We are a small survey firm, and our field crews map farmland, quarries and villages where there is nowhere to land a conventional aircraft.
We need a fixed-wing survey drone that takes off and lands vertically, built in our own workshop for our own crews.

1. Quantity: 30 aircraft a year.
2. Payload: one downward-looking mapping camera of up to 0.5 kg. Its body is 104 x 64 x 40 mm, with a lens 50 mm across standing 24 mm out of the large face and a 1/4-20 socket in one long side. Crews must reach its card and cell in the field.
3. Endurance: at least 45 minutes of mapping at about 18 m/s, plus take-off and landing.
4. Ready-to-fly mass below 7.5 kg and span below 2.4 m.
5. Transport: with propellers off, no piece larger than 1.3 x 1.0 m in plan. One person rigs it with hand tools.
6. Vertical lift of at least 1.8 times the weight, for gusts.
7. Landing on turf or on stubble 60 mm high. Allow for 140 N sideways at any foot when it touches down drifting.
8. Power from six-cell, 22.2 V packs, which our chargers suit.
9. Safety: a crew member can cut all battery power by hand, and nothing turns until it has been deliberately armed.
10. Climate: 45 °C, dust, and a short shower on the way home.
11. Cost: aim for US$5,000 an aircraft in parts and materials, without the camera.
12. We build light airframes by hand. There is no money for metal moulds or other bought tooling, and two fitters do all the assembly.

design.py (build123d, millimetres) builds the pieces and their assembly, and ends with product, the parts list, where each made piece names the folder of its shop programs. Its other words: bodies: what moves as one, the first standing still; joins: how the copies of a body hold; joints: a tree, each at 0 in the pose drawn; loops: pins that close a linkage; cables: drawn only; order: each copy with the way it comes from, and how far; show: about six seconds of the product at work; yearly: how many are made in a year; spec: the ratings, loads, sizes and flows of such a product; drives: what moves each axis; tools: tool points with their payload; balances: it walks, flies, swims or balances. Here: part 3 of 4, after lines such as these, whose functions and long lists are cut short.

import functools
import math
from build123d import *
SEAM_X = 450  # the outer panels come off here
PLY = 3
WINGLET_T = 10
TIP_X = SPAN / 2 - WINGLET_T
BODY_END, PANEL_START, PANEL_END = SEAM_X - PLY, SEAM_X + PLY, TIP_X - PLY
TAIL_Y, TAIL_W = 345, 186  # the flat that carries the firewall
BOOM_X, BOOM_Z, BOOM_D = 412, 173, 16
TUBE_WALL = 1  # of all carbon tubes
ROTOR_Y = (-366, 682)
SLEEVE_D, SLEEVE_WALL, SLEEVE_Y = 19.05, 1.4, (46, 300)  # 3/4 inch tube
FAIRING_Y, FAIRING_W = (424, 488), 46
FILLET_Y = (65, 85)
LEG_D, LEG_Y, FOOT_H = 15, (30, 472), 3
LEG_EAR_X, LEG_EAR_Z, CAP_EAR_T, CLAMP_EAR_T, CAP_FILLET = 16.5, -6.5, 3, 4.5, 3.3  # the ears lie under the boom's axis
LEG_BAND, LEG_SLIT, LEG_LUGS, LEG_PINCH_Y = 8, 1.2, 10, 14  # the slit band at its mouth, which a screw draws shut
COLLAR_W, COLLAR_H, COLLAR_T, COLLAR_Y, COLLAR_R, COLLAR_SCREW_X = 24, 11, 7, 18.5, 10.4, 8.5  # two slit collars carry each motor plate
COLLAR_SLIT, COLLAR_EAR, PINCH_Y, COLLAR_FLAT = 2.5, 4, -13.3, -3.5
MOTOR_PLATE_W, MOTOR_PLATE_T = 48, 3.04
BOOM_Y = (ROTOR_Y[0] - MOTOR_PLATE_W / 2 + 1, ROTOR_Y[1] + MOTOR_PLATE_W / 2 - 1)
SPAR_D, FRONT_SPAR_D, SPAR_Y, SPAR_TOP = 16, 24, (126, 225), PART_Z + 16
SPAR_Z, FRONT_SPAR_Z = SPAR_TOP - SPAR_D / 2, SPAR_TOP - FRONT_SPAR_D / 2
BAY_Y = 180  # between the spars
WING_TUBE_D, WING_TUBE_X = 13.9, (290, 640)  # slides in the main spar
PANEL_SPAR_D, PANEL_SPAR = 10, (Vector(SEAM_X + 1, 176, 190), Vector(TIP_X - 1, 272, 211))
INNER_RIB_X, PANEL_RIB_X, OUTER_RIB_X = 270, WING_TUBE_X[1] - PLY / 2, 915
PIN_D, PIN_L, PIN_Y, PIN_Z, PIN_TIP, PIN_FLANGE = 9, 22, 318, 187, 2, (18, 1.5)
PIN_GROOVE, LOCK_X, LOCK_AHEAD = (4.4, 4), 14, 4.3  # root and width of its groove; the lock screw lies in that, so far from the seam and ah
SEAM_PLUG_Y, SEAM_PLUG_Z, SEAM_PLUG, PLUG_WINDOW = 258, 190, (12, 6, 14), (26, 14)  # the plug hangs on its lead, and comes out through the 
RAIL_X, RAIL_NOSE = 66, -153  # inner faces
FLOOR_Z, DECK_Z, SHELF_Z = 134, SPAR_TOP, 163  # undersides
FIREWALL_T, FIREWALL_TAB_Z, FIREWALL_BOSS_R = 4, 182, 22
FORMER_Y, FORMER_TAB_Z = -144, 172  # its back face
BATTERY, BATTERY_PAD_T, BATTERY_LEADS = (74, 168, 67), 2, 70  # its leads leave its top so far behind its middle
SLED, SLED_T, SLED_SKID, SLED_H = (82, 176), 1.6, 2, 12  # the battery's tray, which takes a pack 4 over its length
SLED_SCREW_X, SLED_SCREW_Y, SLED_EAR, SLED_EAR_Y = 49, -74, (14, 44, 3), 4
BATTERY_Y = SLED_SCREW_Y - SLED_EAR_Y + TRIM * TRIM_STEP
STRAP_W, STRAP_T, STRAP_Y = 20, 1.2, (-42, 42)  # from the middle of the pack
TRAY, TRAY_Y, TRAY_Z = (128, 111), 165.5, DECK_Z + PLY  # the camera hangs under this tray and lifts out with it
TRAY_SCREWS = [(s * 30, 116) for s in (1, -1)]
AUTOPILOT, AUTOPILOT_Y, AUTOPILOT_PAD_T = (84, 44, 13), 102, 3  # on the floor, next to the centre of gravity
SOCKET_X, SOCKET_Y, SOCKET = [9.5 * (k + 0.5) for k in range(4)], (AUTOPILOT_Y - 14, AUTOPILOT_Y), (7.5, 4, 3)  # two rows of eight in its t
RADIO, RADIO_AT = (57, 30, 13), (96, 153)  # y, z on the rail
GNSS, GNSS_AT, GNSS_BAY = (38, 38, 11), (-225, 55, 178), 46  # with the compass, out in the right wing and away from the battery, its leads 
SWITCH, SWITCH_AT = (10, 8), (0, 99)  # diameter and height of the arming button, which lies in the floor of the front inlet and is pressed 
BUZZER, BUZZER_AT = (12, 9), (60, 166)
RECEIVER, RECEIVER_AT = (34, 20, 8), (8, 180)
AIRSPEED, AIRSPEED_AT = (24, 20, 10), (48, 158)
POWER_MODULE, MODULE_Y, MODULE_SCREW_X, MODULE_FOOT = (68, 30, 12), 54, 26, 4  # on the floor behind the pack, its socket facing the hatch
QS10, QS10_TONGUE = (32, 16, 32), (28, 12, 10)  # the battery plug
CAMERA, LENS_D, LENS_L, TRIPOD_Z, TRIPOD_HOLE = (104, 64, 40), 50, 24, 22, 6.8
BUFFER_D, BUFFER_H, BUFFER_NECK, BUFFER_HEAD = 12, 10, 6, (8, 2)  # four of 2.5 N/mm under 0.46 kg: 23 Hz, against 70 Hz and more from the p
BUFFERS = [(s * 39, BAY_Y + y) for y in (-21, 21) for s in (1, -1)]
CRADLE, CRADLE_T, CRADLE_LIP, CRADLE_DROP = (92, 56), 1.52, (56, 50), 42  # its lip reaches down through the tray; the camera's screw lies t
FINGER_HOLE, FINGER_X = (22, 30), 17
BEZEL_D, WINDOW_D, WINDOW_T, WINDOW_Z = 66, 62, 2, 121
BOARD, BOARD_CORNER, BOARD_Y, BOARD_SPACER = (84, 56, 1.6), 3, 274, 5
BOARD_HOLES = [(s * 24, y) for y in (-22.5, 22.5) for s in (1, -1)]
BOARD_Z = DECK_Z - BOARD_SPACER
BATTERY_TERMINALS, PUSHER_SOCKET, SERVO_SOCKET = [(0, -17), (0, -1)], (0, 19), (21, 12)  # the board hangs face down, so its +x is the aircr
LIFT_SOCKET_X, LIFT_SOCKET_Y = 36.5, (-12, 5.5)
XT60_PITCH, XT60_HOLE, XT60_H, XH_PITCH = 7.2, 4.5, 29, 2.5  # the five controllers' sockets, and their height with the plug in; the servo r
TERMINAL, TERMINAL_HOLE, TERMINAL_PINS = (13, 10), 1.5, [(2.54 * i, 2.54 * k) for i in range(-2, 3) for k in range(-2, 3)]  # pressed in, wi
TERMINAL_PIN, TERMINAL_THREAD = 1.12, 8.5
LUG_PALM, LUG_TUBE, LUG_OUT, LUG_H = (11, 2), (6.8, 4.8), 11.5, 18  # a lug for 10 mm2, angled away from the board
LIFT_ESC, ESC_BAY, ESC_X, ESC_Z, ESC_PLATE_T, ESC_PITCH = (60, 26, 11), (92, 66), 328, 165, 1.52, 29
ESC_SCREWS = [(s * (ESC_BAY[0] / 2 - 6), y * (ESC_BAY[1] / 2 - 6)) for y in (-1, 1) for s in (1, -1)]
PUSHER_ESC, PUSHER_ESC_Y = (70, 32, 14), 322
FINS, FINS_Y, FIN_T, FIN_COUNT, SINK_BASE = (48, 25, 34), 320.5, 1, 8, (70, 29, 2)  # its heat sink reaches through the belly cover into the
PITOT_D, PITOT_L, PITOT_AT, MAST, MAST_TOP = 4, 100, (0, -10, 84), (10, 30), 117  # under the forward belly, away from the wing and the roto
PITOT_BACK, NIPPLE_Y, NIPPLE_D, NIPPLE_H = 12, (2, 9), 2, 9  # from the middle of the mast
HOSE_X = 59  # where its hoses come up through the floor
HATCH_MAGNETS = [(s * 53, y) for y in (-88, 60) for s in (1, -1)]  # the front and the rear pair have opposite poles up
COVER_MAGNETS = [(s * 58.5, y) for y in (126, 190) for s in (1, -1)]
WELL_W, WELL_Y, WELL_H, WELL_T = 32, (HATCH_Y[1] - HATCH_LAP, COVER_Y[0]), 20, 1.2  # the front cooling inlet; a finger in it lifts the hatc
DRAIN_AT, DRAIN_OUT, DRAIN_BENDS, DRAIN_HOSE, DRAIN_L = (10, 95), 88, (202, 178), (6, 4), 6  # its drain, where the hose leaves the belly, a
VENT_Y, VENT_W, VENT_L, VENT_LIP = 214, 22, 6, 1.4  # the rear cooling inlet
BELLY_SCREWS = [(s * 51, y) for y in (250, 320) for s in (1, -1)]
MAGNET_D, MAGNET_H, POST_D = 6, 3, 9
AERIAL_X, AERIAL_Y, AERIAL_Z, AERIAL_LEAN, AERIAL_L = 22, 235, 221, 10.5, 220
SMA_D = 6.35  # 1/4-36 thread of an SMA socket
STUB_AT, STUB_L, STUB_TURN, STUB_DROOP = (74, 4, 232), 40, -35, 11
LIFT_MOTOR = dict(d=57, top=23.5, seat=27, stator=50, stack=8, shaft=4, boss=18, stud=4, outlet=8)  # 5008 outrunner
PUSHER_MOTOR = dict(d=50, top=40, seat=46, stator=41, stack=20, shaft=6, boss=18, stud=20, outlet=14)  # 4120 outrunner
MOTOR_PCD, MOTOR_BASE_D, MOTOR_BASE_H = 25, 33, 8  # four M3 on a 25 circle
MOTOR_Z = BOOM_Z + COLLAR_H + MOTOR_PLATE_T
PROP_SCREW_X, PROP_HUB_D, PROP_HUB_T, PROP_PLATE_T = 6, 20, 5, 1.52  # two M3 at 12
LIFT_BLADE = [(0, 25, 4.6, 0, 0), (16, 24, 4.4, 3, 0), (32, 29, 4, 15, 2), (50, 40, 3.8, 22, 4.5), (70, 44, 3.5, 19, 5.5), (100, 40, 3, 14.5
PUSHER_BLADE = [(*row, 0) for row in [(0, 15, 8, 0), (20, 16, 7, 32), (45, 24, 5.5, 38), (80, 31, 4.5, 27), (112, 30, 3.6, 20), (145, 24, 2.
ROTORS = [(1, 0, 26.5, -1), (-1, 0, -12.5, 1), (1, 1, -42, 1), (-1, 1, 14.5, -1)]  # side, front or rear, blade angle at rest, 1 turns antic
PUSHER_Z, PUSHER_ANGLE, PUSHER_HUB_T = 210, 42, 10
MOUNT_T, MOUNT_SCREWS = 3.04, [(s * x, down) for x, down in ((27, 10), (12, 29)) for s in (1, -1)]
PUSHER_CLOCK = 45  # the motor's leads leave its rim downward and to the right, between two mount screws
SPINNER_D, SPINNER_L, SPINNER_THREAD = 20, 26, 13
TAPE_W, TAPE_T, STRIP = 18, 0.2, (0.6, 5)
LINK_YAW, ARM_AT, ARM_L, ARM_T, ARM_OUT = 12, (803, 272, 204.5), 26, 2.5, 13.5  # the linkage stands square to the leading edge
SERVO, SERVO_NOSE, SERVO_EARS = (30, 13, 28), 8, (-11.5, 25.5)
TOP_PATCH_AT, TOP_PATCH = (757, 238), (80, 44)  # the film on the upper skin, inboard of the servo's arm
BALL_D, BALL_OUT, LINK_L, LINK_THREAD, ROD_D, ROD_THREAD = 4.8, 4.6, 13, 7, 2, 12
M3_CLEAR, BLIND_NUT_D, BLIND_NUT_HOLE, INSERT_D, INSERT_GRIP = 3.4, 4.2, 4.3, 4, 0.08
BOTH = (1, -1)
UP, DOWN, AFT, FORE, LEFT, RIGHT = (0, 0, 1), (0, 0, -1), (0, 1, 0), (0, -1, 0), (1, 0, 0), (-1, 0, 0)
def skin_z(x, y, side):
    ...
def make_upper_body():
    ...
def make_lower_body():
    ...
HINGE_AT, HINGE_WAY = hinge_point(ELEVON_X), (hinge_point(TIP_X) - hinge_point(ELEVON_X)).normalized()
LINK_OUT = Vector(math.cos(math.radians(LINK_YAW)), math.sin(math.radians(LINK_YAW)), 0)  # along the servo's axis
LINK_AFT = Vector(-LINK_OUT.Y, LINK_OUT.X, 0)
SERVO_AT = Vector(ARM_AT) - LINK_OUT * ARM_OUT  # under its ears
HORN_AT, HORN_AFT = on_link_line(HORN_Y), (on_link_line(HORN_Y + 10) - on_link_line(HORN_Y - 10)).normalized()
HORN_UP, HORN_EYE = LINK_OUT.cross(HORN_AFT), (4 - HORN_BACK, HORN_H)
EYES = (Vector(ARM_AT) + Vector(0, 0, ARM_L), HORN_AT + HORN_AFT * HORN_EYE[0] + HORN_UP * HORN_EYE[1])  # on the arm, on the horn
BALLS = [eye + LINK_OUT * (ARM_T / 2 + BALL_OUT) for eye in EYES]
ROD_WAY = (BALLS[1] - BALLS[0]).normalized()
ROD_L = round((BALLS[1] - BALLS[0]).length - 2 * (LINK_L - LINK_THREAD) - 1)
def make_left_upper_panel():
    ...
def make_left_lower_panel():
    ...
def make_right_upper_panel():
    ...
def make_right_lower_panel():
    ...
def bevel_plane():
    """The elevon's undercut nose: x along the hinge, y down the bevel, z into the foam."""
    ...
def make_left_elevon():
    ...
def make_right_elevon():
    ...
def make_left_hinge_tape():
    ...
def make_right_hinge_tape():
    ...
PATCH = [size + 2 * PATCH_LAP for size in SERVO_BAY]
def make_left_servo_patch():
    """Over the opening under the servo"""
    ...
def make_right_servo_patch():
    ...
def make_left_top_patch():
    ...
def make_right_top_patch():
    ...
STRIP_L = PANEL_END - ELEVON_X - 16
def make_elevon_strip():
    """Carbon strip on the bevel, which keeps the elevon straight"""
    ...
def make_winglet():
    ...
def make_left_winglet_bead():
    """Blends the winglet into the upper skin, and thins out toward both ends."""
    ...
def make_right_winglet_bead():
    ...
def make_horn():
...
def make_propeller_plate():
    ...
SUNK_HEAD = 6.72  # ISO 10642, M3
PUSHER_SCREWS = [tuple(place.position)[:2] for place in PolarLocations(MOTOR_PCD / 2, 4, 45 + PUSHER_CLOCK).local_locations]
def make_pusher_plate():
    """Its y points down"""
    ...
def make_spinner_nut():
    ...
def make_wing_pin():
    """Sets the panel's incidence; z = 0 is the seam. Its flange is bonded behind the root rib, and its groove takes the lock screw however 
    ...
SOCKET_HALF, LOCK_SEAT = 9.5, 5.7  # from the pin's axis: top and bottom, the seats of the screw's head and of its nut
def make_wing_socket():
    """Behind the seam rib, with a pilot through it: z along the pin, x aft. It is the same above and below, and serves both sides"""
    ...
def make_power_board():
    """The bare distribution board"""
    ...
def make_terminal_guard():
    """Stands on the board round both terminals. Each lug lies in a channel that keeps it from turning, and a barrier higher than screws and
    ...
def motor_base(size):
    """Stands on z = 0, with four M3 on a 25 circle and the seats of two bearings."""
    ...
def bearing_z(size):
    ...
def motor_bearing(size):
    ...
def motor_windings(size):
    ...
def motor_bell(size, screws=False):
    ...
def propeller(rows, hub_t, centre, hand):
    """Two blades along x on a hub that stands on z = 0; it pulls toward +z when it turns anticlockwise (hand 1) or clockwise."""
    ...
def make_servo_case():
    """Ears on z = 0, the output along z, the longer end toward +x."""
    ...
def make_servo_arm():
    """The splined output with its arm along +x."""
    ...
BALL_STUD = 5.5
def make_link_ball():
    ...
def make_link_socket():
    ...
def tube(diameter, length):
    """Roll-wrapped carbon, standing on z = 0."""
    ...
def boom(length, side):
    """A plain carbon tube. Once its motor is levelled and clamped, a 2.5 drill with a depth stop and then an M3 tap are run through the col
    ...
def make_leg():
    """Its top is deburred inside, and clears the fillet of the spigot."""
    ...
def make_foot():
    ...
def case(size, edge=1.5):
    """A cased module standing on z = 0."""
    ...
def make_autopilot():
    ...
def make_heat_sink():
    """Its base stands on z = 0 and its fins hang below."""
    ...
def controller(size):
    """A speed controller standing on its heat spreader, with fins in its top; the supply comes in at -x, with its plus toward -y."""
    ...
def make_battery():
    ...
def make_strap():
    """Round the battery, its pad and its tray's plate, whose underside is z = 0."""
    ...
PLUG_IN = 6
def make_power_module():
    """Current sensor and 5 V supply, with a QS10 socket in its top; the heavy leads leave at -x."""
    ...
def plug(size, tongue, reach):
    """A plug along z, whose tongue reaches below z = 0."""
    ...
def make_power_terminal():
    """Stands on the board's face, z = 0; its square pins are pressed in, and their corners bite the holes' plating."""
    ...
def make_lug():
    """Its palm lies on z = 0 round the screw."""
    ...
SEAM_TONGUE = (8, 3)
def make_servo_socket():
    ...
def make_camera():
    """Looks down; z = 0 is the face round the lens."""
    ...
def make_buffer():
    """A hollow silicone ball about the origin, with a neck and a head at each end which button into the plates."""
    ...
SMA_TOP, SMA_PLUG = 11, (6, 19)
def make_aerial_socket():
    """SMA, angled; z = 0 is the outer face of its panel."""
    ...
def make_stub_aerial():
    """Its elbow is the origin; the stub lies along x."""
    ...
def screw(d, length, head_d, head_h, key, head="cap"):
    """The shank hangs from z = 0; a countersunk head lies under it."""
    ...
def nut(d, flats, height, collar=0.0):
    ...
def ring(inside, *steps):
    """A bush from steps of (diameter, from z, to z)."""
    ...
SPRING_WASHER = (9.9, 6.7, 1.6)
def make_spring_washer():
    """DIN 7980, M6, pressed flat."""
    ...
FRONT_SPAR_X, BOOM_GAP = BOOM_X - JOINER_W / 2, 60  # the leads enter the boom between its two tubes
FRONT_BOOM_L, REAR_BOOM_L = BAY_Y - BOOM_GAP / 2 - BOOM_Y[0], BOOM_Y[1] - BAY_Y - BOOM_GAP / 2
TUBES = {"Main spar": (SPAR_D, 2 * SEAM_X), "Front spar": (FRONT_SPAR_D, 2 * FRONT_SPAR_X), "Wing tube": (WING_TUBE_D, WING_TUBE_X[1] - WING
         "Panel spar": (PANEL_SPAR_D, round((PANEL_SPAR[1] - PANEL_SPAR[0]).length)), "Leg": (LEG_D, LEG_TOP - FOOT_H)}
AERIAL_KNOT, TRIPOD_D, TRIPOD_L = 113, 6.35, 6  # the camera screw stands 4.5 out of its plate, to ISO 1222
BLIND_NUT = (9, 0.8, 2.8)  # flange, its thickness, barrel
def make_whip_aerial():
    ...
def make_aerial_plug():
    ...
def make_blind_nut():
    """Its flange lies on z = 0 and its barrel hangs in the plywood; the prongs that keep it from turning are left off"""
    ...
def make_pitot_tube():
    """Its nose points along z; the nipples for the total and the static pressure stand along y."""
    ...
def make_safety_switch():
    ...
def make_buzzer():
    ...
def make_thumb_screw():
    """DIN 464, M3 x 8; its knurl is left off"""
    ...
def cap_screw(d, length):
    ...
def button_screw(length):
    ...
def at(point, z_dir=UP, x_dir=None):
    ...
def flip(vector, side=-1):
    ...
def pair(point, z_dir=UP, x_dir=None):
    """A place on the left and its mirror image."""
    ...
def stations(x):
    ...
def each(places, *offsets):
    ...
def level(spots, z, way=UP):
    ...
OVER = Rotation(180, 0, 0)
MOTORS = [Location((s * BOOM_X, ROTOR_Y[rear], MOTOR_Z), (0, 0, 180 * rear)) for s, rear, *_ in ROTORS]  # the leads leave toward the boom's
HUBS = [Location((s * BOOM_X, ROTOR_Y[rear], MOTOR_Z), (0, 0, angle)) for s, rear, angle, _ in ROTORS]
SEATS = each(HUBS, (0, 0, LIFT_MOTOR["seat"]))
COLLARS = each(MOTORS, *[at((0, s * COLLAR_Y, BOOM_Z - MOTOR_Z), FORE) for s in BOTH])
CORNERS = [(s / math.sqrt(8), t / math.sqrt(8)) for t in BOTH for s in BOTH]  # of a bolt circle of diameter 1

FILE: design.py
MOUNT_Y = TAIL_Y + FIREWALL_T
MOUNT, PUSHER = at((0, MOUNT_Y, PUSHER_Z), AFT), at((0, MOUNT_Y + MOUNT_T, PUSHER_Z), AFT) * Rotation(0, 0, 180 + PUSHER_CLOCK)
PUSHER_NUT_Y = MOUNT_Y + MOUNT_T + PUSHER_MOTOR["seat"] + PUSHER_HUB_T
LEG_CLAMPS = level([(s * BOOM_X, LEG_Y[0]) for s in BOTH], BOOM_Z)
LEG_SPOTS = [(s * BOOM_X, y) for y in LEG_Y for s in BOTH]
LEG_PINCHES = level([(x, y + LEG_PINCH_Y) for x, y in LEG_SPOTS[2:]], BOOM_Z + LEG_PINCH_Z)
ESC_BAYS = level([(s * ESC_X, BAY_Y) for s in BOTH], ESC_Z)
BOARD_SPOTS = [(x, BOARD_Y + y) for x, y in BOARD_HOLES]
SERVOS = pair(SERVO_AT, LINK_OUT, LINK_AFT)
STUDS = [place for eye in EYES for place in pair(eye + LINK_OUT * (ARM_T / 2), LINK_OUT)]  # on the arms, on the horns
PINS, LOCKS = pair((SEAM_X, PIN_Y, PIN_Z), RIGHT), level([(s * (SEAM_X - LOCK_X), PIN_Y - LOCK_AHEAD) for s in BOTH], PIN_Z)
SEAM_PLUGS = pair((SEAM_X, SEAM_PLUG_Y, SEAM_PLUG_Z), LEFT)
AERIALS = pair((AERIAL_X, AERIAL_Y, AERIAL_Z), AERIAL_WAY, AFT)
STRIP_AT = bevel_plane().from_local_coords((STRIP_L / 2 + 7, STRIP[1] / 2 + 2, -STRIP[0]))
FLOOR_TOP, TRAY_TOP, PILOT_Z = FLOOR_Z + PLY, TRAY_Z + PLY, FLOOR_Z + PLY + AUTOPILOT_PAD_T
CRADLE_TOP, BATTERY_Z, PUSHER_ESC_Z = TRAY_TOP + BUFFER_H + CRADLE_T, FLOOR_TOP + SLED_TOP + BATTERY_PAD_T, SHELF_Z + PLY + SINK_BASE[2]
CAMERA_Z = CRADLE_TOP - CRADLE_DROP - TRIPOD_Z
MODULE_SPOTS, PLUG_Z = [(s * MODULE_SCREW_X, MODULE_Y) for s in BOTH], FLOOR_TOP + POWER_MODULE[2]
SWITCH_Z = WELL_Z - WELL_H + WELL_T - SWITCH[1]
SLED_SPOTS = [(s * SLED_SCREW_X, SLED_SCREW_Y) for s in BOTH]

BOARD_AT = at((0, BOARD_Y, BOARD_Z), DOWN, RIGHT)
TERMINALS = each([BOARD_AT], *level(BATTERY_TERMINALS, BOARD[2]))


# ================================================================ Wiring

def rounded_path(corners, radius, offset=(0, 0, 0)):
    """Points and directions along straight runs with rounded corners. The offset turns with the path, as a lead in a bundle does."""
    corners, offset = [Vector(c) for c in corners], Vector(offset)
    ways = [(b - a).normalized() for a, b in zip(corners, corners[1:])]
    path = [(corners[0] + offset, ways[0])]
    for corner, before, after in zip(corners[1:], ways, ways[1:]):
        angle = before.get_angle(after)
        if angle < 0.01:
            continue
        back = radius * math.tan(math.radians(angle / 2))
        path.append((corner - before * back + offset, before))
        offset = offset.rotate(Axis((0, 0, 0), before.cross(after)), angle)
        path.append((corner + after * back + offset, after))
    path.append((corners[-1] + offset, ways[-1]))
    return [step for step, last in zip(path, [None] + path) if not last or (step[0] - last[0]).length > 1]


def lead(d, colour, *corners, side=1, radius=None, offset=(0, 0, 0)):
    path = rounded_path([flip(c, side) for c in corners], radius or 3.2 * d, offset)
    return {"d": d, "finish": f"{colour} rubber", "through": [["frame", listed(p), listed(way)] for p, way in path]}


def listed(vector):
    return [round(v, 3) for v in vector]


def trefoil(d):
    """Where three leads of that diameter lie in their bundle."""
    return [(0, 0.6 * d * math.sin(k * math.tau / 3), 0.6 * d * math.cos(k * math.tau / 3)) for k in range(3)]


def twin(d, pitch, *corners, side=1):
    """A red and a black core that start side by side along x."""
    return [lead(d, colour, *corners, side=side, radius=3 * d + pitch, offset=(s * pitch / 2, 0, 0)) for colour, s in zip(POLES, BOTH)]


POLES, SERVO_COLOURS = ("red", "black"), ("brown", "red", "orange")
PHASE_D, PHASE_R, SERVO_CORE, MAIN_D, MAIN_R = 3, 11, 1.2, 6.5, 20
LEAD_Z, SIGNAL_Z, UNDER_Z, LOW_Z, OUTLET_Z = SPAR_Z - 12, SPAR_Z + 1, SPAR_TOP - FRONT_SPAR_D - 4, BOOM_Z - 2.4, MOTOR_Z + 2.5
CROSSING_Z = LEAD_Z + 4.5  # the right wing's controllers lie turned round, so there each red lead crosses over its black one
ESC_ENDS = (ESC_X - LIFT_ESC[0] / 2, ESC_X + LIFT_ESC[0] / 2)
PAD_Z = BOARD_Z - BOARD[2]
LANES = [RAIL_X + 7 + 4 * k for k in range(len(SOCKET_X))]  # outside the rails
# from the boom's mouth round to the motor, under the bell's rim: x from the boom, distance beyond the motor's outlet, z
LOOPS = [[(0, 3, LOW_Z), (-8, 13, 159), (-24, 20, 173), (-16, 19, OUTLET_Z), (0, 9, OUTLET_Z)],
         [(0, 10, LOW_Z), (4, 10, 143), (-24, 12, 143), (-24, 13, OUTLET_Z), (0, 13, OUTLET_Z)],
         *[[(0, 0, LOW_Z), (0, 24, LOW_Z - 6.5), (0, 24, OUTLET_Z)]] * 2]


def from_socket(k, row, level=None):
    """Out of the autopilot's k-th socket from the outside, and up past its plug. Each lead further in passes over the last."""
    x, y = SOCKET_X[-1 - k], SOCKET_Y[row]
    return [(x, y, PILOT_Z + AUTOPILOT[2] - SOCKET[2]), (x, y, level or UNDER_Z + 4 * k)]


def through_rail(k):
    """From a socket of the rear row, out through the rail's window and aft under the front spar."""
    return [*from_socket(k, 1), (LANES[k], SOCKET_Y[1], UNDER_Z + 4 * k), (LANES[k], SPAR_Y[0], UNDER_Z)]


def lift_leads():
    cables, bend = [], 11
    for (s, rear, *_), loop in zip(ROTORS, LOOPS):
        way = 1 if rear else -1
        y, outlet = BAY_Y + way * ESC_PITCH / 2, ROTOR_Y[rear] + way * LIFT_MOTOR["stator"] / 2
        inside = [(ESC_ENDS[1], y, 171), (ESC_ENDS[1] + PHASE_R, y, 171), (ESC_ENDS[1] + PHASE_R, y, 195), (BOOM_X, y, 195), (BOOM_X, y, LOW_Z)]
        outside = [(s * BOOM_X + dx, outlet + way * dy, z) for dx, dy, z in [*loop, (0, 0, OUTLET_Z)]]
        cables += [lead(PHASE_D, "black", *(flip(c, s) for c in inside), *outside, radius=PHASE_R, offset=offset) for offset in trefoil(PHASE_D)]
        for pole, colour in enumerate(POLES):
            k, low, riser = 2 * rear + pole, PAD_Z - XT60_H - bend, LIFT_SOCKET_X + 2 * bend
            pin, lane, row, end = BOARD_Y + LIFT_SOCKET_Y[rear] + XT60_PITCH * (pole - 0.5), 84 + 5 * k, 190 + 5 * k, y + s * (16 * pole - 8)
            z = CROSSING_Z if s < 0 and colour == "red" else LEAD_Z
            cables.append(lead(3.5, colour, (LIFT_SOCKET_X, pin, PAD_Z), (LIFT_SOCKET_X, pin, low), (riser, pin, low), (riser, pin, LEAD_Z), (lane, pin, LEAD_Z), (lane, row, LEAD_Z),
                               (200, row, LEAD_Z), (228, row, z), (262, end, z), (274, end, z), (282, end, 174.2), (ESC_ENDS[0], end, 174.2), side=s, radius=bend))
        k, row = 3 - rear, BAY_Y + 6 * rear
        cables.append(lead(2, "white", *through_rail(k), (LANES[k], 145, UNDER_Z), (LANES[k] + 20, row, SIGNAL_Z), (274, row, SIGNAL_Z), (290, y, 174.2), (ESC_ENDS[0], y, 174.2), side=s))
    return cables


def supply_leads():
    cables, pack_y, pack_z, z, bend = [], BATTERY_Y + BATTERY_LEADS, BATTERY_Z + BATTERY[2], FLOOR_TOP + POWER_MODULE[2] / 2, 12
    for colour, s, (_, terminal), lane, riser, row in zip(POLES, BOTH, BATTERY_TERMINALS, (-54, -61.5), (57, 51), (7, -1)):
        x, y, pin, low = s * QS10[0] / 4, MODULE_Y + 5 * s, BOARD_Y + PUSHER_SOCKET[1] - s * XT60_PITCH / 2, PAD_Z - XT60_H - bend
        cables += [lead(MAIN_D, colour, (x, pack_y, pack_z), (x, pack_y, pack_z + MAIN_R), (x, MODULE_Y, pack_z + MAIN_R), (x, MODULE_Y, PLUG_Z + QS10[2]), radius=MAIN_R),
                   lead(MAIN_D, colour, (-POWER_MODULE[0] / 2, y, z), (lane, y, z), (lane, 198 - 2 * s, z), (-LUG_OUT, BOARD_Y + terminal, z), (-LUG_OUT, BOARD_Y + terminal, PAD_Z - TERMINAL[1] - LUG_H), radius=MAIN_R),
                   lead(4, colour, (0, pin, PAD_Z), (0, pin, low), (riser, pin, low), (riser, pin, 177), (riser, PUSHER_ESC_Y + row, 177), (PUSHER_ESC[0] / 2, PUSHER_ESC_Y + row, 177), radius=bend)]
    # the pusher's three phases and its Hall sensor's lead lie side by side, from the motor's rim round through the firewall
    outlet, sideways, slot_z, esc_z = (PUSHER * Location((0, -PUSHER_MOTOR["stator"] / 2, 3))).position, PUSHER.x_axis.direction, AIR_SLOT_AT[1], PUSHER_ESC_Z + 7.5
    way = [outlet, (slot_z - PUSHER_Z, outlet.Y, slot_z), (-51, outlet.Y, slot_z), (-51, PUSHER_ESC_Y, esc_z), (-PUSHER_ESC[0] / 2, PUSHER_ESC_Y, esc_z)]
    cables += [lead(d, colour, *way, radius=13.5, offset=sideways * place) for d, colour, place in ((1.5, "grey", 5.3), (3.5, "black", 2.6), (3.5, "black", -1), (3.5, "black", -4.6))]
    x, y, z = SERVO_SOCKET[0], BOARD_Y + SERVO_SOCKET[1], UNDER_Z + 3
    # the servo rail's red core starts on pin 1 of the board's socket, the inner one, which carries the 6 V
    return cables + twin(1.6, XH_PITCH, (x, y, PAD_Z), (x, y, z), (x + 13, y + 7, z), (LANES[0], y + 7, z), *through_rail(0)[::-1], side=-1)


def signal_leads():
    lug, radio_x = AERIALS[0].position - AERIAL_WAY * (AERIAL_PAD + 4), RAIL_X - RADIO[2] / 2
    servo, plug_x = SERVO_AT - LINK_OUT * (SERVO[2] - 8) + LINK_AFT * 15, SEAM_X + SEAM_PLUG[2]
    cables = []
    for s in BOTH:
        inner = [*through_rail(1), (LANES[1], 241, UNDER_Z), (LANES[1], 241, SEAM_PLUG_Z), (110, SEAM_PLUG_Y, SEAM_PLUG_Z), (SEAM_X - SEAM_PLUG[2], SEAM_PLUG_Y, SEAM_PLUG_Z)]
        slack = [(plug_x + out, SEAM_PLUG_Y + 14 * k, SEAM_PLUG_Z) for out, k in ((0, 0), (72, 0), (72, 1), (20, 1), (20, 2), (96, 2))]  # lets the plug come 100 out of the panel
        outer = [*slack, (PANEL_RIB_X, 275, 198), servo - LINK_OUT * 25, servo]
        cables += [lead(SERVO_CORE, colour, *way, side=s, radius=6, offset=offset) for way in (inner[::-1], outer) for colour, offset in zip(SERVO_COLOURS, trefoil(SERVO_CORE))]
        z, x, y = RADIO_AT[1] + 5 * s, LEAD_SLOT[0] - 3 * s, LEAD_SLOT[1] + 1.5 - 1.5 * s
        cables.append(lead(1.8, "brown", (radio_x, RADIO_AT[0] + RADIO[0] / 2, z), (radio_x, 205, z), (x, 232, z + 22), (x, y, z + 22), (x, y, TRAY_Z + 6), (s * lug.X, y, lug.Z), (s * lug.X, AERIAL_Y + 4, lug.Z)))
    for nipple, z in zip(NIPPLE_Y, (AIRSPEED_AT[1] + 3, AIRSPEED_AT[1] - 3)):  # pitot and static hoses
        y, low = PITOT_AT[1] + nipple, MAST_TOP + 10
        cables.append(lead(3, "white", (PITOT_AT[0], y, PITOT_AT[2] + NIPPLE_H), (PITOT_AT[0], y, low), (HOSE_X, y, low), (HOSE_X, y, z), (HOSE_X, AIRSPEED_AT[0] - AIRSPEED[0] / 2, z)))
    module_z, airspeed_x, receiver_x, buzzer_x, over = FLOOR_TOP + POWER_MODULE[2] / 2, RAIL_X - AIRSPEED[2] / 2, RAIL_X - RECEIVER[2] / 2, RAIL_X - BUZZER[1] / 2, CRADLE_TOP + 7
    gnss_z = GNSS_AT[2] + GNSS[2] / 2
    return cables + [
        lead(3, "black", *from_socket(0, 0, 174), (49, SOCKET_Y[0], 174), (49, MODULE_Y, 174), (49, MODULE_Y, module_z), (POWER_MODULE[0] / 2, MODULE_Y, module_z)),
        lead(2, "white", *from_socket(1, 0, 178), (radio_x, SOCKET_Y[0], 178), (radio_x, SOCKET_Y[0], RADIO_AT[1] + RADIO[1] / 2)),
        lead(2, "white", *from_socket(2, 0, 182), (airspeed_x, 82, 182), (airspeed_x, AIRSPEED_AT[0], 182), (airspeed_x, AIRSPEED_AT[0], AIRSPEED_AT[1] + AIRSPEED[1] / 2)),
        *[lead(SERVO_CORE, colour, *from_socket(3, 0, 186), (receiver_x, 78, 186), (receiver_x, RECEIVER_AT[0] + RECEIVER[0] / 2, 186), radius=6, offset=(1.3 * k, 0, 0)) for k, colour in enumerate(SERVO_COLOURS, -1)],
        *twin(1.2, 1.4, *from_socket(0, 0), (buzzer_x, SOCKET_Y[0], UNDER_Z), (buzzer_x, 76, BUZZER_AT[1]), (buzzer_x, BUZZER_AT[0] + BUZZER[0] / 2, BUZZER_AT[1]), side=-1),
        lead(2.5, "black", *from_socket(1, 0, 178), (130, SOCKET_Y[0], 178), (180, GNSS_AT[1], gnss_z), (-GNSS_AT[0] - GNSS[0] / 2, GNSS_AT[1], gnss_z), side=-1),
        lead(2, "black", *from_socket(2, 0, 214), (FINGER_X, 125, 214), (FINGER_X, 142, over), (FINGER_X, BAY_Y + 10, over), (FINGER_X, BAY_Y + 10, CAMERA_Z + CAMERA[2]), side=-1),
        lead(2.5, "black", *from_socket(3, 0, 188), (*SWITCH_AT, 204), (*SWITCH_AT, SWITCH_Z), side=-1),
        lead(2, "white", *through_rail(0), (LANES[0], 292, UNDER_Z), (LANES[0], 292, 190), (50, 292, 190), (20, 309, 190), (20, 309, PUSHER_ESC_Z + PUSHER_ESC[2])),
        lead(1.5, "grey", (receiver_x, RECEIVER_AT[0] - RECEIVER[0] / 2, 185), (receiver_x, -32, 185), (STUB_AT[0], -32, 185), (*STUB_AT[:2], 185), (*STUB_AT[:2], STUB_AT[2] - 14)),
    ]


# ================================================================ The assembly

if __name__ == "__main__":
    upper_body, lower_body, hatch, hatch_frame, top_cover, belly_cover = make_upper_body(), make_lower_body(), make_hatch(), make_hatch_frame(), make_top_cover(), make_belly_cover()
    winglet, horn, pushrod, strip = make_winglet(), make_horn(), make_pushrod(), make_elevon_strip()
    seam_rib, root_rib, tip_rib, inner_rib, panel_rib, servo_rib, outer_rib = make_seam_rib(), make_root_rib(), make_tip_rib(), make_inner_rib(), make_panel_rib(), make_servo_rib(), make_outer_rib()
    rail, front_joiner, tube_nose, front_boom, rear_boom = make_rail(), make_front_joiner(), make_tube_nose(), boom(FRONT_BOOM_L, 1), boom(REAR_BOOM_L, -1)
    sleeve, joiner, boom_fillet, fairing, leg_clamp, leg_cap = make_boom_sleeve(), make_spar_joiner(), make_boom_fillet(), make_boom_fairing(), make_leg_clamp(), make_leg_cap()
    collar, motor_plate, propeller_plate = make_motor_collar(), make_motor_plate(), make_propeller_plate()
    esc_frame, esc_plate, wing_pin, wing_socket = make_controller_frame(), make_controller_plate(), make_wing_pin(), make_wing_socket()
    terminal, lug, spring_washer, leg = make_power_terminal(), make_lug(), make_spring_washer(), make_leg()
    tubes, foot, strap, buffer = {name: tube(*size) for name, size in TUBES.items()}, make_foot(), make_strap(), make_buffer()
    liner, boom_bush, magnet, thumb_screw = make_sleeve_liner(), make_boom_bush(), ring(0, (MAGNET_D, 0, MAGNET_H)), make_thumb_screw()
    lift_base, lift_windings, lift_bearing, lift_bell = motor_base(LIFT_MOTOR), motor_windings(LIFT_MOTOR), motor_bearing(LIFT_MOTOR), motor_bell(LIFT_MOTOR, True)
    lift_propellers, lift_esc, pusher_bearing = {hand: propeller(LIFT_BLADE, PROP_HUB_T, LIFT_MOTOR["shaft"], hand) for hand in BOTH}, controller(LIFT_ESC), motor_bearing(PUSHER_MOTOR)
    servo_case, servo_arm, link_ball, link_socket = make_servo_case(), make_servo_arm(), make_link_ball(), make_link_socket()
    servo_socket, servo_plug = make_servo_socket(), plug(SEAM_PLUG, SEAM_TONGUE, PLUG_IN)
    aerial_socket, aerial_nut, aerial_plug, whip = make_aerial_socket(), nut(SMA_D, 8, 1.6), make_aerial_plug(), make_whip_aerial()
    blind_nut, insert_m3, spacer = make_blind_nut(), ring(3, (INSERT_D, -4, 0)), ring(3.2, (6, 0, BOARD_SPACER))
    nut_m2, lock_nut_m3, cap_m6x10 = nut(2, 4, 1.6), nut(3, 5.5, 2.4, 1.6), cap_screw(6, 10)
    cap_m2x8, cap_m3x8, cap_m3x10, cap_m3x12, cap_m3x16 = cap_screw(2, 8), *(cap_screw(3, length) for length in (8, 10, 12, 16))
    button_6, button_8, button_10, button_16 = (button_screw(length) for length in (6, 8, 10, 16))
    sunk_8 = screw(3, 8, SUNK_HEAD, 0, 2, "sunk")
    bolt_circle = lambda d, z, turn=Location(): [Location((d * x, d * y, z)) * turn for x, y in CORNERS]

    assembly = Compound(children=[
        Location() * upper_body,  # Upper body-1
        Location() * lower_body,  # Lower body-1
        Location() * hatch,  # Hatch-1
        Location() * hatch_frame,  # Hatch frame-1
        Location() * top_cover,  # Top cover-1
        Location((0, WELL_Y[0], WELL_Z)) * make_front_vent(),  # Front vent-1
        Location() * make_drain_hose(),  # Drain hose-1
        Location((0, VENT_Y, skin_z(0, VENT_Y, 1))) * make_rear_vent(),  # Rear vent-1
        Location() * belly_cover,  # Belly cover-1
        Location() * make_camera_bezel(),  # Camera bezel-1
        Location((0, BAY_Y, WINDOW_Z + WINDOW_T / 2)) * make_camera_window(),  # Camera window-1
        *[place * magnet for place in level(HATCH_MAGNETS, DECK_Z) + level(HATCH_MAGNETS, TRAY_Z)],  # Hatch magnet
        *[place * magnet for place in level(COVER_MAGNETS, TRAY_Z) + level(COVER_MAGNETS, TRAY_TOP)],  # Cover magnet

        *[place * rail for place in stations(RAIL_X + PLY / 2)],  # Rail
        Location((0, 0, FLOOR_Z + PLY / 2)) * make_floor(),  # Floor-1
        at((0, FORMER_Y - PLY / 2, 0), FORE) * make_nose_former(),  # Nose former-1
        Location((0, 0, DECK_Z + PLY / 2)) * make_deck(),  # Deck-1
        Location((0, 0, SHELF_Z + PLY / 2)) * make_shelf(),  # Shelf-1
        at((0, TAIL_Y + FIREWALL_T / 2, 0), FORE) * make_firewall(),  # Firewall-1
        *[place * inner_rib for place in stations(INNER_RIB_X)],  # Inner rib
        *[place * seam_rib for place in stations(SEAM_X - PLY / 2)],  # Seam rib
        at((-SEAM_X, SPAR_Y[1], SPAR_Z), LEFT) * tubes["Main spar"],  # Main spar-1
        at((-FRONT_SPAR_X, SPAR_Y[0], FRONT_SPAR_Z), LEFT) * tubes["Front spar"],  # Front spar-1
        *[place * blind_nut for place in level(TRAY_SCREWS, DECK_Z, DOWN) + level(BOARD_SPOTS, TRAY_Z) + level(BELLY_SCREWS, SHELF_Z + PLY) + each([MOUNT], *level(MOUNT_SCREWS, -FIREWALL_T, DOWN)) + level(MODULE_SPOTS + SLED_SPOTS, FLOOR_Z, DOWN)],  # Blind nut
        *[place * button_8 for place in level(BELLY_SCREWS, SHELF_Z - 3, DOWN)],  # Belly screw
        *[place * wing_socket for place in pair((BODY_END, PIN_Y, PIN_Z), RIGHT, AFT)],  # Wing socket
        *[place * lock_nut_m3 for place in each(LOCKS, at((0, 0, LOCK_SEAT), UP, AFT))],  # Lock nut
        *[place * cap_m3x16 for place in each(LOCKS, at((0, 0, -LOCK_SEAT), DOWN))],  # Lock screw
        *[place * servo_socket for place in SEAM_PLUGS],  # Servo socket

        *[place * sleeve for place in pair((BOOM_X, SLEEVE_Y[0], BOOM_Z), UP, AFT)],  # Boom sleeve
        *[place * liner for place in pair((BOOM_X, BAY_Y, BOOM_Z), UP, AFT)],  # Sleeve liner
        *[place * boom_bush for y, way in zip(BOOM_Y, (FORE, AFT)) for place in pair((BOOM_X, y, BOOM_Z), way)],  # Boom bush
        *[place * front_boom for place in pair((BOOM_X, BOOM_Y[0], BOOM_Z), AFT)],  # Front boom
        *[place * rear_boom for place in pair((BOOM_X, BOOM_Y[1], BOOM_Z), FORE)],  # Rear boom
        *[place * front_joiner for place in pair((BOOM_X, SPAR_Y[0], BOOM_Z), UP, LEFT)],  # Front joiner
        *[place * joiner for place in pair((BOOM_X, SPAR_Y[1], BOOM_Z))],  # Spar joiner
        *[place * boom_fillet for place in pair((BOOM_X, FILLET_Y[0], BOOM_Z))],  # Boom fillet
        *[place * fairing for place in pair((BOOM_X, FAIRING_Y[0], BOOM_Z))],  # Boom fairing
        *[place * leg_clamp for place in LEG_CLAMPS],  # Leg clamp
        *[place * leg_cap for place in each(LEG_CLAMPS, at((0, 0, 0), FORE))],  # Leg cap
        *[place * button_8 for place in each(LEG_CLAMPS, *[(s * LEG_EAR_X, 0, LEG_EAR_Z + CAP_EAR_T) for s in BOTH])],  # Leg screw
        *[place * button_16 for place in each(LEG_PINCHES, at((LEG_LUGS / 2, 0, 0), LEFT))],  # Socket screw
        *[place * lock_nut_m3 for place in each(LEG_PINCHES, at((-LEG_LUGS / 2, 0, 0), RIGHT, UP))],  # Leg nut
        *[place * leg for place in level(LEG_SPOTS, FOOT_H)],  # Leg
        *[place * foot for place in level(LEG_SPOTS, 0)],  # Foot

        *[place * collar for place in COLLARS],  # Motor collar
        *[place * cap_m3x10 for place in each(COLLARS, at((COLLAR_SLIT / 2 + COLLAR_EAR, PINCH_Y, 0), LEFT))],  # Pinch screw
        *[place * button_6 for place in each(COLLARS[::2], at((COLLAR_W / 2, 0, 0), LEFT))],  # Key screw
        *[place * motor_plate for place in each(MOTORS, (0, 0, -MOTOR_PLATE_T / 2))],  # Motor plate
        *[place * button_8 for place in each(MOTORS, *[(s * COLLAR_SCREW_X, t * COLLAR_Y, 0) for t in BOTH for s in BOTH])],  # Collar screw
        *[place * button_8 for place in each(MOTORS, *bolt_circle(MOTOR_PCD, -MOTOR_PLATE_T, OVER))],  # Motor screw
        *[place * lift_base for place in MOTORS],  # Lift motor base
        *[place * lift_windings for place in MOTORS],  # Lift motor stator
        *[place * lift_bearing for place in each(MOTORS, *[(0, 0, z) for z in bearing_z(LIFT_MOTOR)])],  # Lift motor bearing
        *[place * lift_bell for place in HUBS],  # Lift motor bell
        *[place * lift_propellers[-1] for place, rotor in zip(SEATS, ROTORS) if rotor[3] < 0],  # Clockwise propeller
        *[place * lift_propellers[1] for place, rotor in zip(SEATS, ROTORS) if rotor[3] > 0],  # Anticlockwise propeller
        *[place * propeller_plate for place in each(SEATS, (0, 0, PROP_HUB_T + PROP_PLATE_T / 2))],  # Propeller plate
        *[place * button_10 for place in each(SEATS, *[(s * PROP_SCREW_X, 0, PROP_HUB_T + PROP_PLATE_T) for s in BOTH])],  # Propeller screw
        *[place * esc_frame for place in ESC_BAYS],  # Controller frame
        *[place * insert_m3 for place in each(ESC_BAYS, *level(ESC_SCREWS, 0, DOWN))],  # Frame insert
        *[place * esc_plate for place in each(ESC_BAYS, (0, 0, -ESC_PLATE_T / 2))],  # Controller plate
        *[place * button_6 for place in each(ESC_BAYS, *level(ESC_SCREWS, -ESC_PLATE_T, DOWN))],  # Plate screw
        *[place * lift_esc for way in (-1, 1) for place in pair((ESC_X, BAY_Y + way * ESC_PITCH / 2, ESC_Z), UP, LEFT)],  # Lift controller

        MOUNT * make_pusher_plate(),  # Pusher plate-1
        *[place * sunk_8 for place in each([MOUNT], *level(PUSHER_SCREWS, 0, DOWN))],  # Pusher screw
        *[place * cap_m3x8 for place in each([MOUNT], *level(MOUNT_SCREWS, MOUNT_T))],  # Mount screw
        PUSHER * motor_base(PUSHER_MOTOR),  # Pusher motor base-1
        PUSHER * motor_windings(PUSHER_MOTOR),  # Pusher motor stator-1
        *[place * pusher_bearing for place in each([PUSHER], *[(0, 0, z) for z in bearing_z(PUSHER_MOTOR)])],  # Pusher motor bearing
        PUSHER * motor_bell(PUSHER_MOTOR),  # Pusher motor bell-1
        at((0, PUSHER_NUT_Y, PUSHER_Z), FORE) * Rotation(0, 0, PUSHER_ANGLE) * propeller(PUSHER_BLADE, PUSHER_HUB_T, PUSHER_MOTOR["shaft"], -1),  # Pusher propeller-1
        at((0, PUSHER_NUT_Y, PUSHER_Z), AFT) * make_spinner_nut(),  # Spinner nut-1

        Location((0, FINS_Y, SHELF_Z + PLY)) * make_heat_sink(),  # Heat sink-1
        at((0, PUSHER_ESC_Y, PUSHER_ESC_Z), UP, RIGHT) * controller(PUSHER_ESC),  # Pusher controller-1

        Location((0, BATTERY_Y, FLOOR_TOP)) * make_battery_tray(),  # Battery tray-1
        *[place * cap_m3x8 for place in level(SLED_SPOTS, FLOOR_TOP + SLED_EAR[2])],  # Trim screw
        Location((0, BATTERY_Y, BATTERY_Z - BATTERY_PAD_T / 2)) * make_battery_pad(),  # Battery pad-1
        Location((0, BATTERY_Y, BATTERY_Z)) * make_battery(),  # Battery-1
        *[Location((0, BATTERY_Y + y, FLOOR_TOP + SLED_SKID)) * strap for y in STRAP_Y],  # Strap
        Location((0, MODULE_Y, PLUG_Z)) * plug(QS10, QS10_TONGUE[:2], QS10_TONGUE[2] - 0.2),  # Battery plug-1
        Location((0, MODULE_Y, FLOOR_TOP)) * make_power_module(),  # Power module-1
        *[place * cap_m3x8 for place in level(MODULE_SPOTS, FLOOR_TOP + MODULE_FOOT)],  # Module screw
        BOARD_AT * make_power_board(),  # Power board-1
        *[place * terminal for place in TERMINALS],  # Power terminal
        BOARD_AT * Location((0, sum(y for _, y in BATTERY_TERMINALS) / 2, BOARD[2])) * make_terminal_guard(),  # Terminal guard-1
        *[place * lug for place in each(TERMINALS, (0, 0, TERMINAL[1]))],  # Cable lug
        *[place * spring_washer for place in each(TERMINALS, (0, 0, TERMINAL[1] + LUG_PALM[1]))],  # Lug washer
        *[place * cap_m6x10 for place in each(TERMINALS, (0, 0, TERMINAL[1] + LUG_PALM[1] + SPRING_WASHER[2]))],  # Lug screw
        *[place * spacer for place in level(BOARD_SPOTS, BOARD_Z)],  # Board spacer
        *[place * cap_m3x12 for place in level(BOARD_SPOTS, PAD_Z, DOWN)],  # Board screw
        Location((0, 0, TRAY_Z + PLY / 2)) * make_avionics_tray(),  # Avionics tray-1
        *[place * thumb_screw for place in level(TRAY_SCREWS, TRAY_TOP)],  # Tray screw
        Location((0, AUTOPILOT_Y, PILOT_Z - AUTOPILOT_PAD_T / 2)) * make_autopilot_pad(),  # Autopilot pad-1
        Location((0, AUTOPILOT_Y, PILOT_Z)) * make_autopilot(),  # Autopilot-1
        at((RAIL_X, *RADIO_AT), RIGHT) * case(RADIO),  # Telemetry radio-1
        Location((*SWITCH_AT, SWITCH_Z)) * make_safety_switch(),  # Safety switch-1
        at((-RAIL_X, *BUZZER_AT), LEFT) * make_buzzer(),  # Buzzer-1
        Location() * make_receiver_mount(),  # Receiver mount-1
        Location(GNSS_AT) * case(GNSS, 6),  # Satellite receiver-1
        at((RAIL_X, *RECEIVER_AT), RIGHT) * case(RECEIVER),  # Control receiver-1
        at((RAIL_X, *AIRSPEED_AT), RIGHT) * case(AIRSPEED),  # Airspeed sensor-1
        Location(PITOT_AT) * make_pitot_mast(),  # Pitot mast-1
        at(Vector(PITOT_AT) + (0, PITOT_BACK, 0), FORE) * make_pitot_tube(),  # Pitot tube-1
        Location((0, AERIAL_Y, TRAY_Z)) * make_aerial_mount(),  # Aerial mount-1
        *[place * aerial_socket for place in AERIALS],  # Aerial socket
        *[place * aerial_nut for place in AERIALS],  # Aerial nut
        *[place * aerial_plug for place in AERIALS],  # Aerial plug
        *[place * whip for place in AERIALS],  # Whip aerial
        Location(STUB_AT, (0, 0, STUB_TURN)) * make_stub_aerial(),  # Stub aerial-1
        at((0, BAY_Y, CRADLE_TOP), DOWN, RIGHT) * make_camera_cradle(),  # Camera cradle-1
        *[place * buffer for place in level(BUFFERS, TRAY_TOP + BUFFER_H / 2)],  # Buffer
        Location((0, BAY_Y, CAMERA_Z)) * make_camera(),  # Camera-1
        at((0, BAY_Y - CAMERA[1] / 2 - CRADLE_T, CAMERA_Z + TRIPOD_Z), FORE) * screw(TRIPOD_D, TRIPOD_L, 12, 3.5, 4),  # Camera screw-1

        Location() * make_left_upper_panel(),  # Left upper panel-1
        Location() * make_left_lower_panel(),  # Left lower panel-1
        Location() * make_right_upper_panel(),  # Right upper panel-1
        Location() * make_right_lower_panel(),  # Right lower panel-1
        *[place * root_rib for place in stations(SEAM_X + PLY / 2)],  # Root rib
        *[place * panel_rib for place in stations(PANEL_RIB_X)],  # Panel rib
        *[at(flip((SERVO_RIB_AT.X, SERVO_RIB_AT.Y, 0), s), flip(LINK_OUT, s) * s, flip(LINK_AFT, s)) * servo_rib for s in BOTH],  # Servo rib
        *[place * outer_rib for place in stations(OUTER_RIB_X)],  # Outer rib
        *[place * tip_rib for place in stations(TIP_X - PLY / 2)],  # Tip rib
        *[place * winglet for place in stations(TIP_X + WINGLET_T / 2)],  # Winglet
        Location() * make_left_winglet_bead(),  # Left winglet bead-1
        Location() * make_right_winglet_bead(),  # Right winglet bead-1
        *[place * tubes["Wing tube"] for place in pair((WING_TUBE_X[0], SPAR_Y[1], SPAR_Z), LEFT)],  # Wing tube
        *[place * tube_nose for place in pair((WING_TUBE_X[0], SPAR_Y[1], SPAR_Z), RIGHT)],  # Tube nose
        *[place * tubes["Panel spar"] for place in pair(PANEL_SPAR[0], PANEL_SPAR[1] - PANEL_SPAR[0], (PANEL_SPAR[1] - PANEL_SPAR[0]).cross(Vector(UP)))],  # Panel spar
        *[place * wing_pin for place in PINS],  # Wing pin
        *[place * servo_plug for place in SEAM_PLUGS],  # Servo plug
        *[place * servo_case for place in SERVOS],  # Servo case
        *[place * servo_arm for place in pair(SERVO_AT, LINK_OUT, UP)],  # Servo arm
        *[place * cap_m2x8 for place in each(SERVOS, *[(u, 0, 2) for u in SERVO_EARS])],  # Servo screw
        *[place * nut_m2 for place in each(SERVOS, *[Location((u, 0, -PLY)) * OVER for u in SERVO_EARS])],  # Servo nut
        Location() * make_left_servo_patch(),  # Left servo patch-1
        Location() * make_right_servo_patch(),  # Right servo patch-1
        Location() * make_left_top_patch(),  # Left top patch-1
        Location() * make_right_top_patch(),  # Right top patch-1
        Location() * make_left_elevon(),  # Left elevon-1
        Location() * make_right_elevon(),  # Right elevon-1
        Location() * make_left_hinge_tape(),  # Left hinge tape-1
        Location() * make_right_hinge_tape(),  # Right hinge tape-1
        *[place * strip for place in pair(STRIP_AT, bevel_plane().z_dir, HINGE_WAY)],  # Elevon strip
        *[place * horn for place in pair(HORN_AT, HORN_UP, HORN_AFT)],  # Horn
        *[place * link_ball for place in STUDS],  # Link ball
        *[place * nut_m2 for place in each(STUDS, Location((0, 0, -ARM_T)) * OVER)],  # Ball nut
        *[place * link_socket for ball, way in zip(BALLS, (ROD_WAY, -ROD_WAY)) for place in pair(ball, LINK_OUT, way)],  # Link socket
        *[place * pushrod for place in pair((BALLS[0] + BALLS[1]) / 2, ROD_WAY, LINK_OUT)],  # Pushrod
        *[place * nut_m2 for ball, way in zip(BALLS, (ROD_WAY, -ROD_WAY)) for place in pair(ball + way * LINK_L, way, LINK_OUT)],  # Rod nut
    ])


# ================================================================ The product

def made(material, finish, *names, **more):
    return {name: {"folder": name.lower().replace(" ", "_"), "material": material, "finish": finish, **more} for name in names}


def bought(what, grams, material, finish, *threads, **more):
    return {"bought": what, "grams": grams, "material": material, "finish": finish, **({"threads": list(threads)} if threads else {}), **more}


def standard(what, *names, **more):
    return {name: {"bought": what, **more} for name in names}


def thread(male, d, pitch, start, end, x=0.0, y=0.0):
    return {"male": male, "d": d, "pitch": pitch, "from": [round(x, 3), round(y, 3), start], "to": [round(x, 3), round(y, 3), end]}


def carbon_tube(d, length, note=""):
    return bought(f"carbon fibre tube {d:g} x {d - 2 * TUBE_WALL:g} x {length:g}{note}", round(1.55e-3 * math.pi * (d - TUBE_WALL) * TUBE_WALL * length), "carbon fibre", CARBON)


def motor_pieces(name, what, grams, *bell_threads):
    mounts = [thread(False, 3, 0.5, 0, MOTOR_BASE_H, MOTOR_PCD * x, MOTOR_PCD * y) for x, y in CORNERS]
    return {f"{name} base": bought(what, grams[0], "aluminium 6061-T6", BLACK, *mounts), f"{name} stator": bought(what, grams[1], "copper", "copper"),
            f"{name} bearing": bought(what, 2, "bearing steel 100Cr6", "steel"), f"{name} bell": bought(what, grams[2], "aluminium 6061-T6", BLACK, *bell_threads)}


def n(name, first=1, count=1):
    return [f"{name}-{k}" for k in range(first, first + count)]


def c(name, k=1):
    return f"{name}-{k}"


def join(kind, copy, *others):
    return [[copy, other, kind] for other in others]


def put(copies, way=None, travel=30, **more):
    return {"put": [copies] if isinstance(copies, str) else copies, **({"from": listed(way), "travel": travel} if way else {}), **more}


def group(name, *steps):
    return {"group": name, "steps": list(steps)}


WHITE, BLACK, CARBON, ANODISED = "#e4e4f2 paint", "#17171a paint", "#38393c plastic", "#17171a anodised"
SIDES = [(1, 1, "Left"), (2, -1, "Right")]  # copy, side, name
ROTOR_NAMES = ["front left rotor", "front right rotor", "rear left rotor", "rear right rotor"]
ROTOR_BLADES = ["Clockwise propeller-1", "Anticlockwise propeller-1", "Anticlockwise propeller-2", "Clockwise propeller-2"]
SERVO_NAME, LINK_NAME, AERIAL_NAME = "digital wing servo 6 V 0.5 N m, metal gears, with arm", "ball link M2, ball 4.8", "whip aerial 868 MHz with SMA plug"
SMA_PITCH, TRIPOD_PITCH = 0.706, 1.27
SERVO_RANGE = [-18.5, 17.5]

PIECES = {
    **made("foam", WHITE, "Upper body", "Lower body", "Left upper panel", "Left lower panel", "Right upper panel", "Right lower panel", "Left elevon", "Right elevon"),  # extruded polystyrene of 35 kg/m3, skinned with 50 g/m2 glass cloth in epoxy under the paint
    **made("foam", "#b3d6cb plastic", "Winglet"),
    **made("foam", "dark grey plastic", "Battery pad", "Autopilot pad"),
    **made("plywood", "plywood", "Rail", "Floor", "Nose former", "Deck", "Shelf", "Avionics tray", "Inner rib", "Root rib", "Panel rib", "Servo rib", "Outer rib", "Tip rib"),
    **made("plywood", WHITE, "Seam rib"),
    **made("plywood", BLACK, "Firewall"),
    **made("ABS", "#2b3842 plastic", "Hatch"),
    **made("acrylic", "clear", "Camera window"),
    **made("PA12", WHITE, "Top cover", "Belly cover", "Boom fairing", "Boom fillet", "Pitot mast", "Receiver mount"),
    **made("PA12", "#1d1d20 plastic", "Hatch frame", "Front vent", "Rear vent", "Camera bezel", "Controller frame", "Aerial mount", "Spar joiner", "Front joiner", "Tube nose", "Sleeve liner", "Boom bush", "Wing socket", "Horn", "Battery tray", "Terminal guard"),
    **made("aluminium 6061-T6", ANODISED, "Motor collar", "Motor plate", "Pusher plate"),
    **made("aluminium 6061-T6", "#62656e anodised", "Boom sleeve", "Leg clamp", "Leg cap"),
    **made("aluminium 6061-T6", "aluminium", "Propeller plate", "Controller plate"),
    **made("aluminium 6061-T6", ANODISED, "Spinner nut", threads=[thread(False, 6, 1, 0, SPINNER_THREAD)]),
    **made("aluminium 7075-T6", "aluminium", "Wing pin"),
    **made("aluminium 5052-H32", "aluminium", "Camera cradle"),
    **made("stainless steel 304", "stainless steel", "Pushrod", threads=[thread(True, ROD_D, 0.4, s * ROD_L / 2, s * (ROD_L / 2 - ROD_THREAD)) for s in BOTH]),
    **made("FR4", "green plastic", "Power board"),

    **{name: carbon_tube(*size) for name, size in TUBES.items()},
    "Front spar": carbon_tube(*TUBES["Front spar"], ", wound at 45 degrees"),
    "Front boom": carbon_tube(BOOM_D, FRONT_BOOM_L),
    "Rear boom": carbon_tube(BOOM_D, REAR_BOOM_L),
    "Elevon strip": bought(f"carbon fibre strip {STRIP[1]} x {STRIP[0]} x {STRIP_L:g}", 2, "carbon fibre", CARBON),
    **{f"{name} hinge tape": bought(f"glass-fibre hinge tape {TAPE_W} wide, {name.lower()} length", 1, "PET", "white plastic", flexible=True) for *_, name in SIDES},
    **{f"{name} servo patch": bought(f"self-adhesive wing film {PATCH[0]} x {PATCH[1]}, {name.lower()}", 1, "PET", "#e4e4f2 plastic", flexible=True) for *_, name in SIDES},
    **{f"{name} top patch": bought(f"self-adhesive wing film {TOP_PATCH[0]} x {TOP_PATCH[1]}, {name.lower()}", 0.7, "PET", "#e4e4f2 plastic", flexible=True) for *_, name in SIDES},
    **{f"{name} winglet bead": bought(f"filled epoxy resin, {name.lower()} fillet", 1.5, "resin", "#cbbfae plastic") for *_, name in SIDES},
    "Drain hose": bought(f"soft polyurethane hose {DRAIN_HOSE[0]} x {DRAIN_HOSE[1]}", 3, "TPU", "white rubber"),
    "Foot": bought("ribbed foot for a 13 bore", 1, "LDPE", "black plastic"),
    **motor_pieces("Lift motor", "brushless outrunner motor 5008, 400 rpm/V, 22.2 V 30 A", (16, 66, 44), *[thread(False, 3, 0.5, LIFT_MOTOR["seat"], LIFT_MOTOR["seat"] - 4.5, s * PROP_SCREW_X) for s in BOTH]),
    **motor_pieces("Pusher motor", "brushless outrunner motor 4120, 380 rpm/V, 22.2 V 55 A, with Hall sensor", (24, 140, 88), thread(True, 6, 1, PUSHER_MOTOR["seat"] + 6, PUSHER_MOTOR["seat"] + PUSHER_MOTOR["stud"])),
    "Clockwise propeller": bought("carbon propeller 17 x 5.8 inch, clockwise", 28, "carbon fibre", CARBON),
    "Anticlockwise propeller": bought("carbon propeller 17 x 5.8 inch, anticlockwise", 28, "carbon fibre", CARBON),
    "Pusher propeller": bought("pusher propeller 15 x 10 inch", 40, "PA6-GF30", "#26262f plastic"),
    "Lift controller": bought("brushless speed controller 6S 50 A", 40, "aluminium 6061-T6", "black plastic"),
    "Pusher controller": bought("brushless speed controller 6S 80 A with propeller parking", 68, "aluminium 6061-T6", "black plastic"),
    "Heat sink": bought(f"extruded heat sink {SINK_BASE[0]} x {SINK_BASE[1]}, {FIN_COUNT} fins {FINS[2]} high", 29, "aluminium 6061-T6", ANODISED),
    "Servo case": bought(SERVO_NAME, 23, "aluminium 6061-T6", "black plastic"),
    "Servo arm": bought(SERVO_NAME, 2, "PA6-GF30", "#2a2a30 plastic"),
    "Link ball": bought(LINK_NAME, 0.6, "brass C360", "steel", thread(True, 2, 0.4, 0, -BALL_STUD)),
    "Link socket": bought(LINK_NAME, 0.3, "PA6", "#2a2a30 plastic", {"male": False, "d": ROD_D, "pitch": 0.4, "from": [LINK_L, 0, 0], "to": [LINK_L - LINK_THREAD - 1, 0, 0]}),
    "Servo socket": bought("servo socket, 3 pins, keyed, 5 A", 1, "PA6", "black plastic"),
    "Servo plug": bought("servo plug, 3 pins, keyed, 5 A", 1, "PA6", "black plastic"),
    "Battery": bought("lithium polymer battery pack 6S 22.2 V 16 Ah 25 C, with protection board, thermistor and balance lead", 1900, "PVC", "#23407a plastic"),
    "Battery plug": bought("QS10 plug 180 A, keyed, anti-spark", 28, "PA6", "black plastic"),
    "Strap": bought("hook-and-loop battery strap 20 x 350", 5, "fabric", "black fabric", flexible=True),
    "Power module": bought("power module 6S 200 A with QS10 socket, current sensor and 5 V 3 A output", 60, "ABS", "black plastic"),
    "Power terminal": bought("press-fit power terminal 13 x 13, M6, 250 A", 12, "brass C360", "tin", thread(False, 6, 1, TERMINAL[1], TERMINAL[1] - TERMINAL_THREAD)),
    "Cable lug": bought("tubular cable lug 10 mm2, M6, angled 90 degrees", 5, "copper", "tin"),
    "Lug washer": bought("spring lock washer M6, DIN 7980, square section, 6.1 x 9.9 x 1.6", 0.5, "zinc steel", "zinc steel"),
    "Autopilot": bought("autopilot 5 V with two inertial units, barometer and 16 sockets", 46, "ABS", "dark grey plastic"),
    "Telemetry radio": bought("telemetry radio modem 868 MHz 5 V 1 W, two aerial ports", 22, "aluminium 6061-T6", "aluminium"),
    "Satellite receiver": bought("GNSS receiver with compass 5 V", 24, "ABS", "black plastic"),
    "Control receiver": bought("radio control receiver 2.4 GHz 5 V", 8, "ABS", "black plastic"),
    "Airspeed sensor": bought("differential pressure airspeed sensor 5 V", 5, "ABS", "black plastic"),
    "Pitot tube": bought(f"pitot-static tube {PITOT_D} x {PITOT_L} with two hose nipples", 4, "aluminium 6061-T6", "aluminium"),
    "Safety switch": bought("sealed arming push button with LED 3.3 V", 2, "ABS", "red plastic"),
    "Buzzer": bought("piezo buzzer 5 V", 2, "ABS", "black plastic"),
    "Aerial socket": bought("SMA bulkhead socket, angled", 4, "brass C360", "brass", thread(True, SMA_D, SMA_PITCH, -1, SMA_TOP)),
    "Aerial nut": bought("SMA nut 1/4-36", 0.4, "brass C360", "brass", thread(False, SMA_D, SMA_PITCH, 0, 1.6)),
    "Aerial plug": bought(AERIAL_NAME, 3, "brass C360", "brass", thread(False, SMA_D, SMA_PITCH, SMA_PLUG[0], SMA_TOP + 0.6)),
    "Whip aerial": bought(AERIAL_NAME, 12, "TPU", "#25282f plastic"),
    "Stub aerial": bought("stub aerial 2.4 GHz, angled", 4, "TPU", "#25282f plastic"),
    "Camera": bought("mapping camera 24 MP with 20 mm lens and its own cell", 430, "PC", "black plastic", {"male": False, "d": TRIPOD_D, "pitch": TRIPOD_PITCH, "from": [0, -CAMERA[1] / 2, TRIPOD_Z], "to": [0, 6.5 - CAMERA[1] / 2, TRIPOD_Z]}),
    "Camera screw": bought(f"camera screw 1/4-20 x {TRIPOD_L}", 4, "stainless steel 304", "steel", thread(True, TRIPOD_D, TRIPOD_PITCH, 0, -TRIPOD_L)),
    "Buffer": bought(f"silicone damper ball {BUFFER_D} x {BUFFER_H}, 2.5 N/mm", 0.7, "silicone", "black rubber"),
    "Tray screw": bought("knurled thumb screw DIN 464 M3 x 8", 3, "stainless steel 304", "steel", thread(True, 3, 0.5, 0, -8)),
    "Blind nut": bought("blind nut M3 for plywood", 0.6, "mild steel S235", "zinc steel", thread(False, 3, 0.5, BLIND_NUT[1], -BLIND_NUT[2])),
    "Board spacer": bought("nylon spacer 6 x 3.2 x 5", 0.1, "PA6", "white plastic"),
    **standard("MAGNET 6x3", "Hatch magnet", "Cover magnet"), **standard("INSERT M3x4", "Frame insert"),
    **standard("ISO7380 M3x6", "Plate screw", "Key screw"), **standard("ISO7380 M3x8", "Motor screw", "Collar screw", "Belly screw"),
    **standard("ISO7380 M3x10", "Propeller screw", finish="stainless steel"), **standard("ISO7380 M3x8", "Leg screw", finish="stainless steel"), **standard("ISO7380 M3x16", "Socket screw", finish="stainless steel"),
    **standard("ISO4762 M2x8", "Servo screw"), **standard("ISO4762 M3x8", "Mount screw", "Module screw", "Trim screw"), **standard("ISO4762 M3x10", "Pinch screw"), **standard("ISO4762 M3x12", "Board screw"),
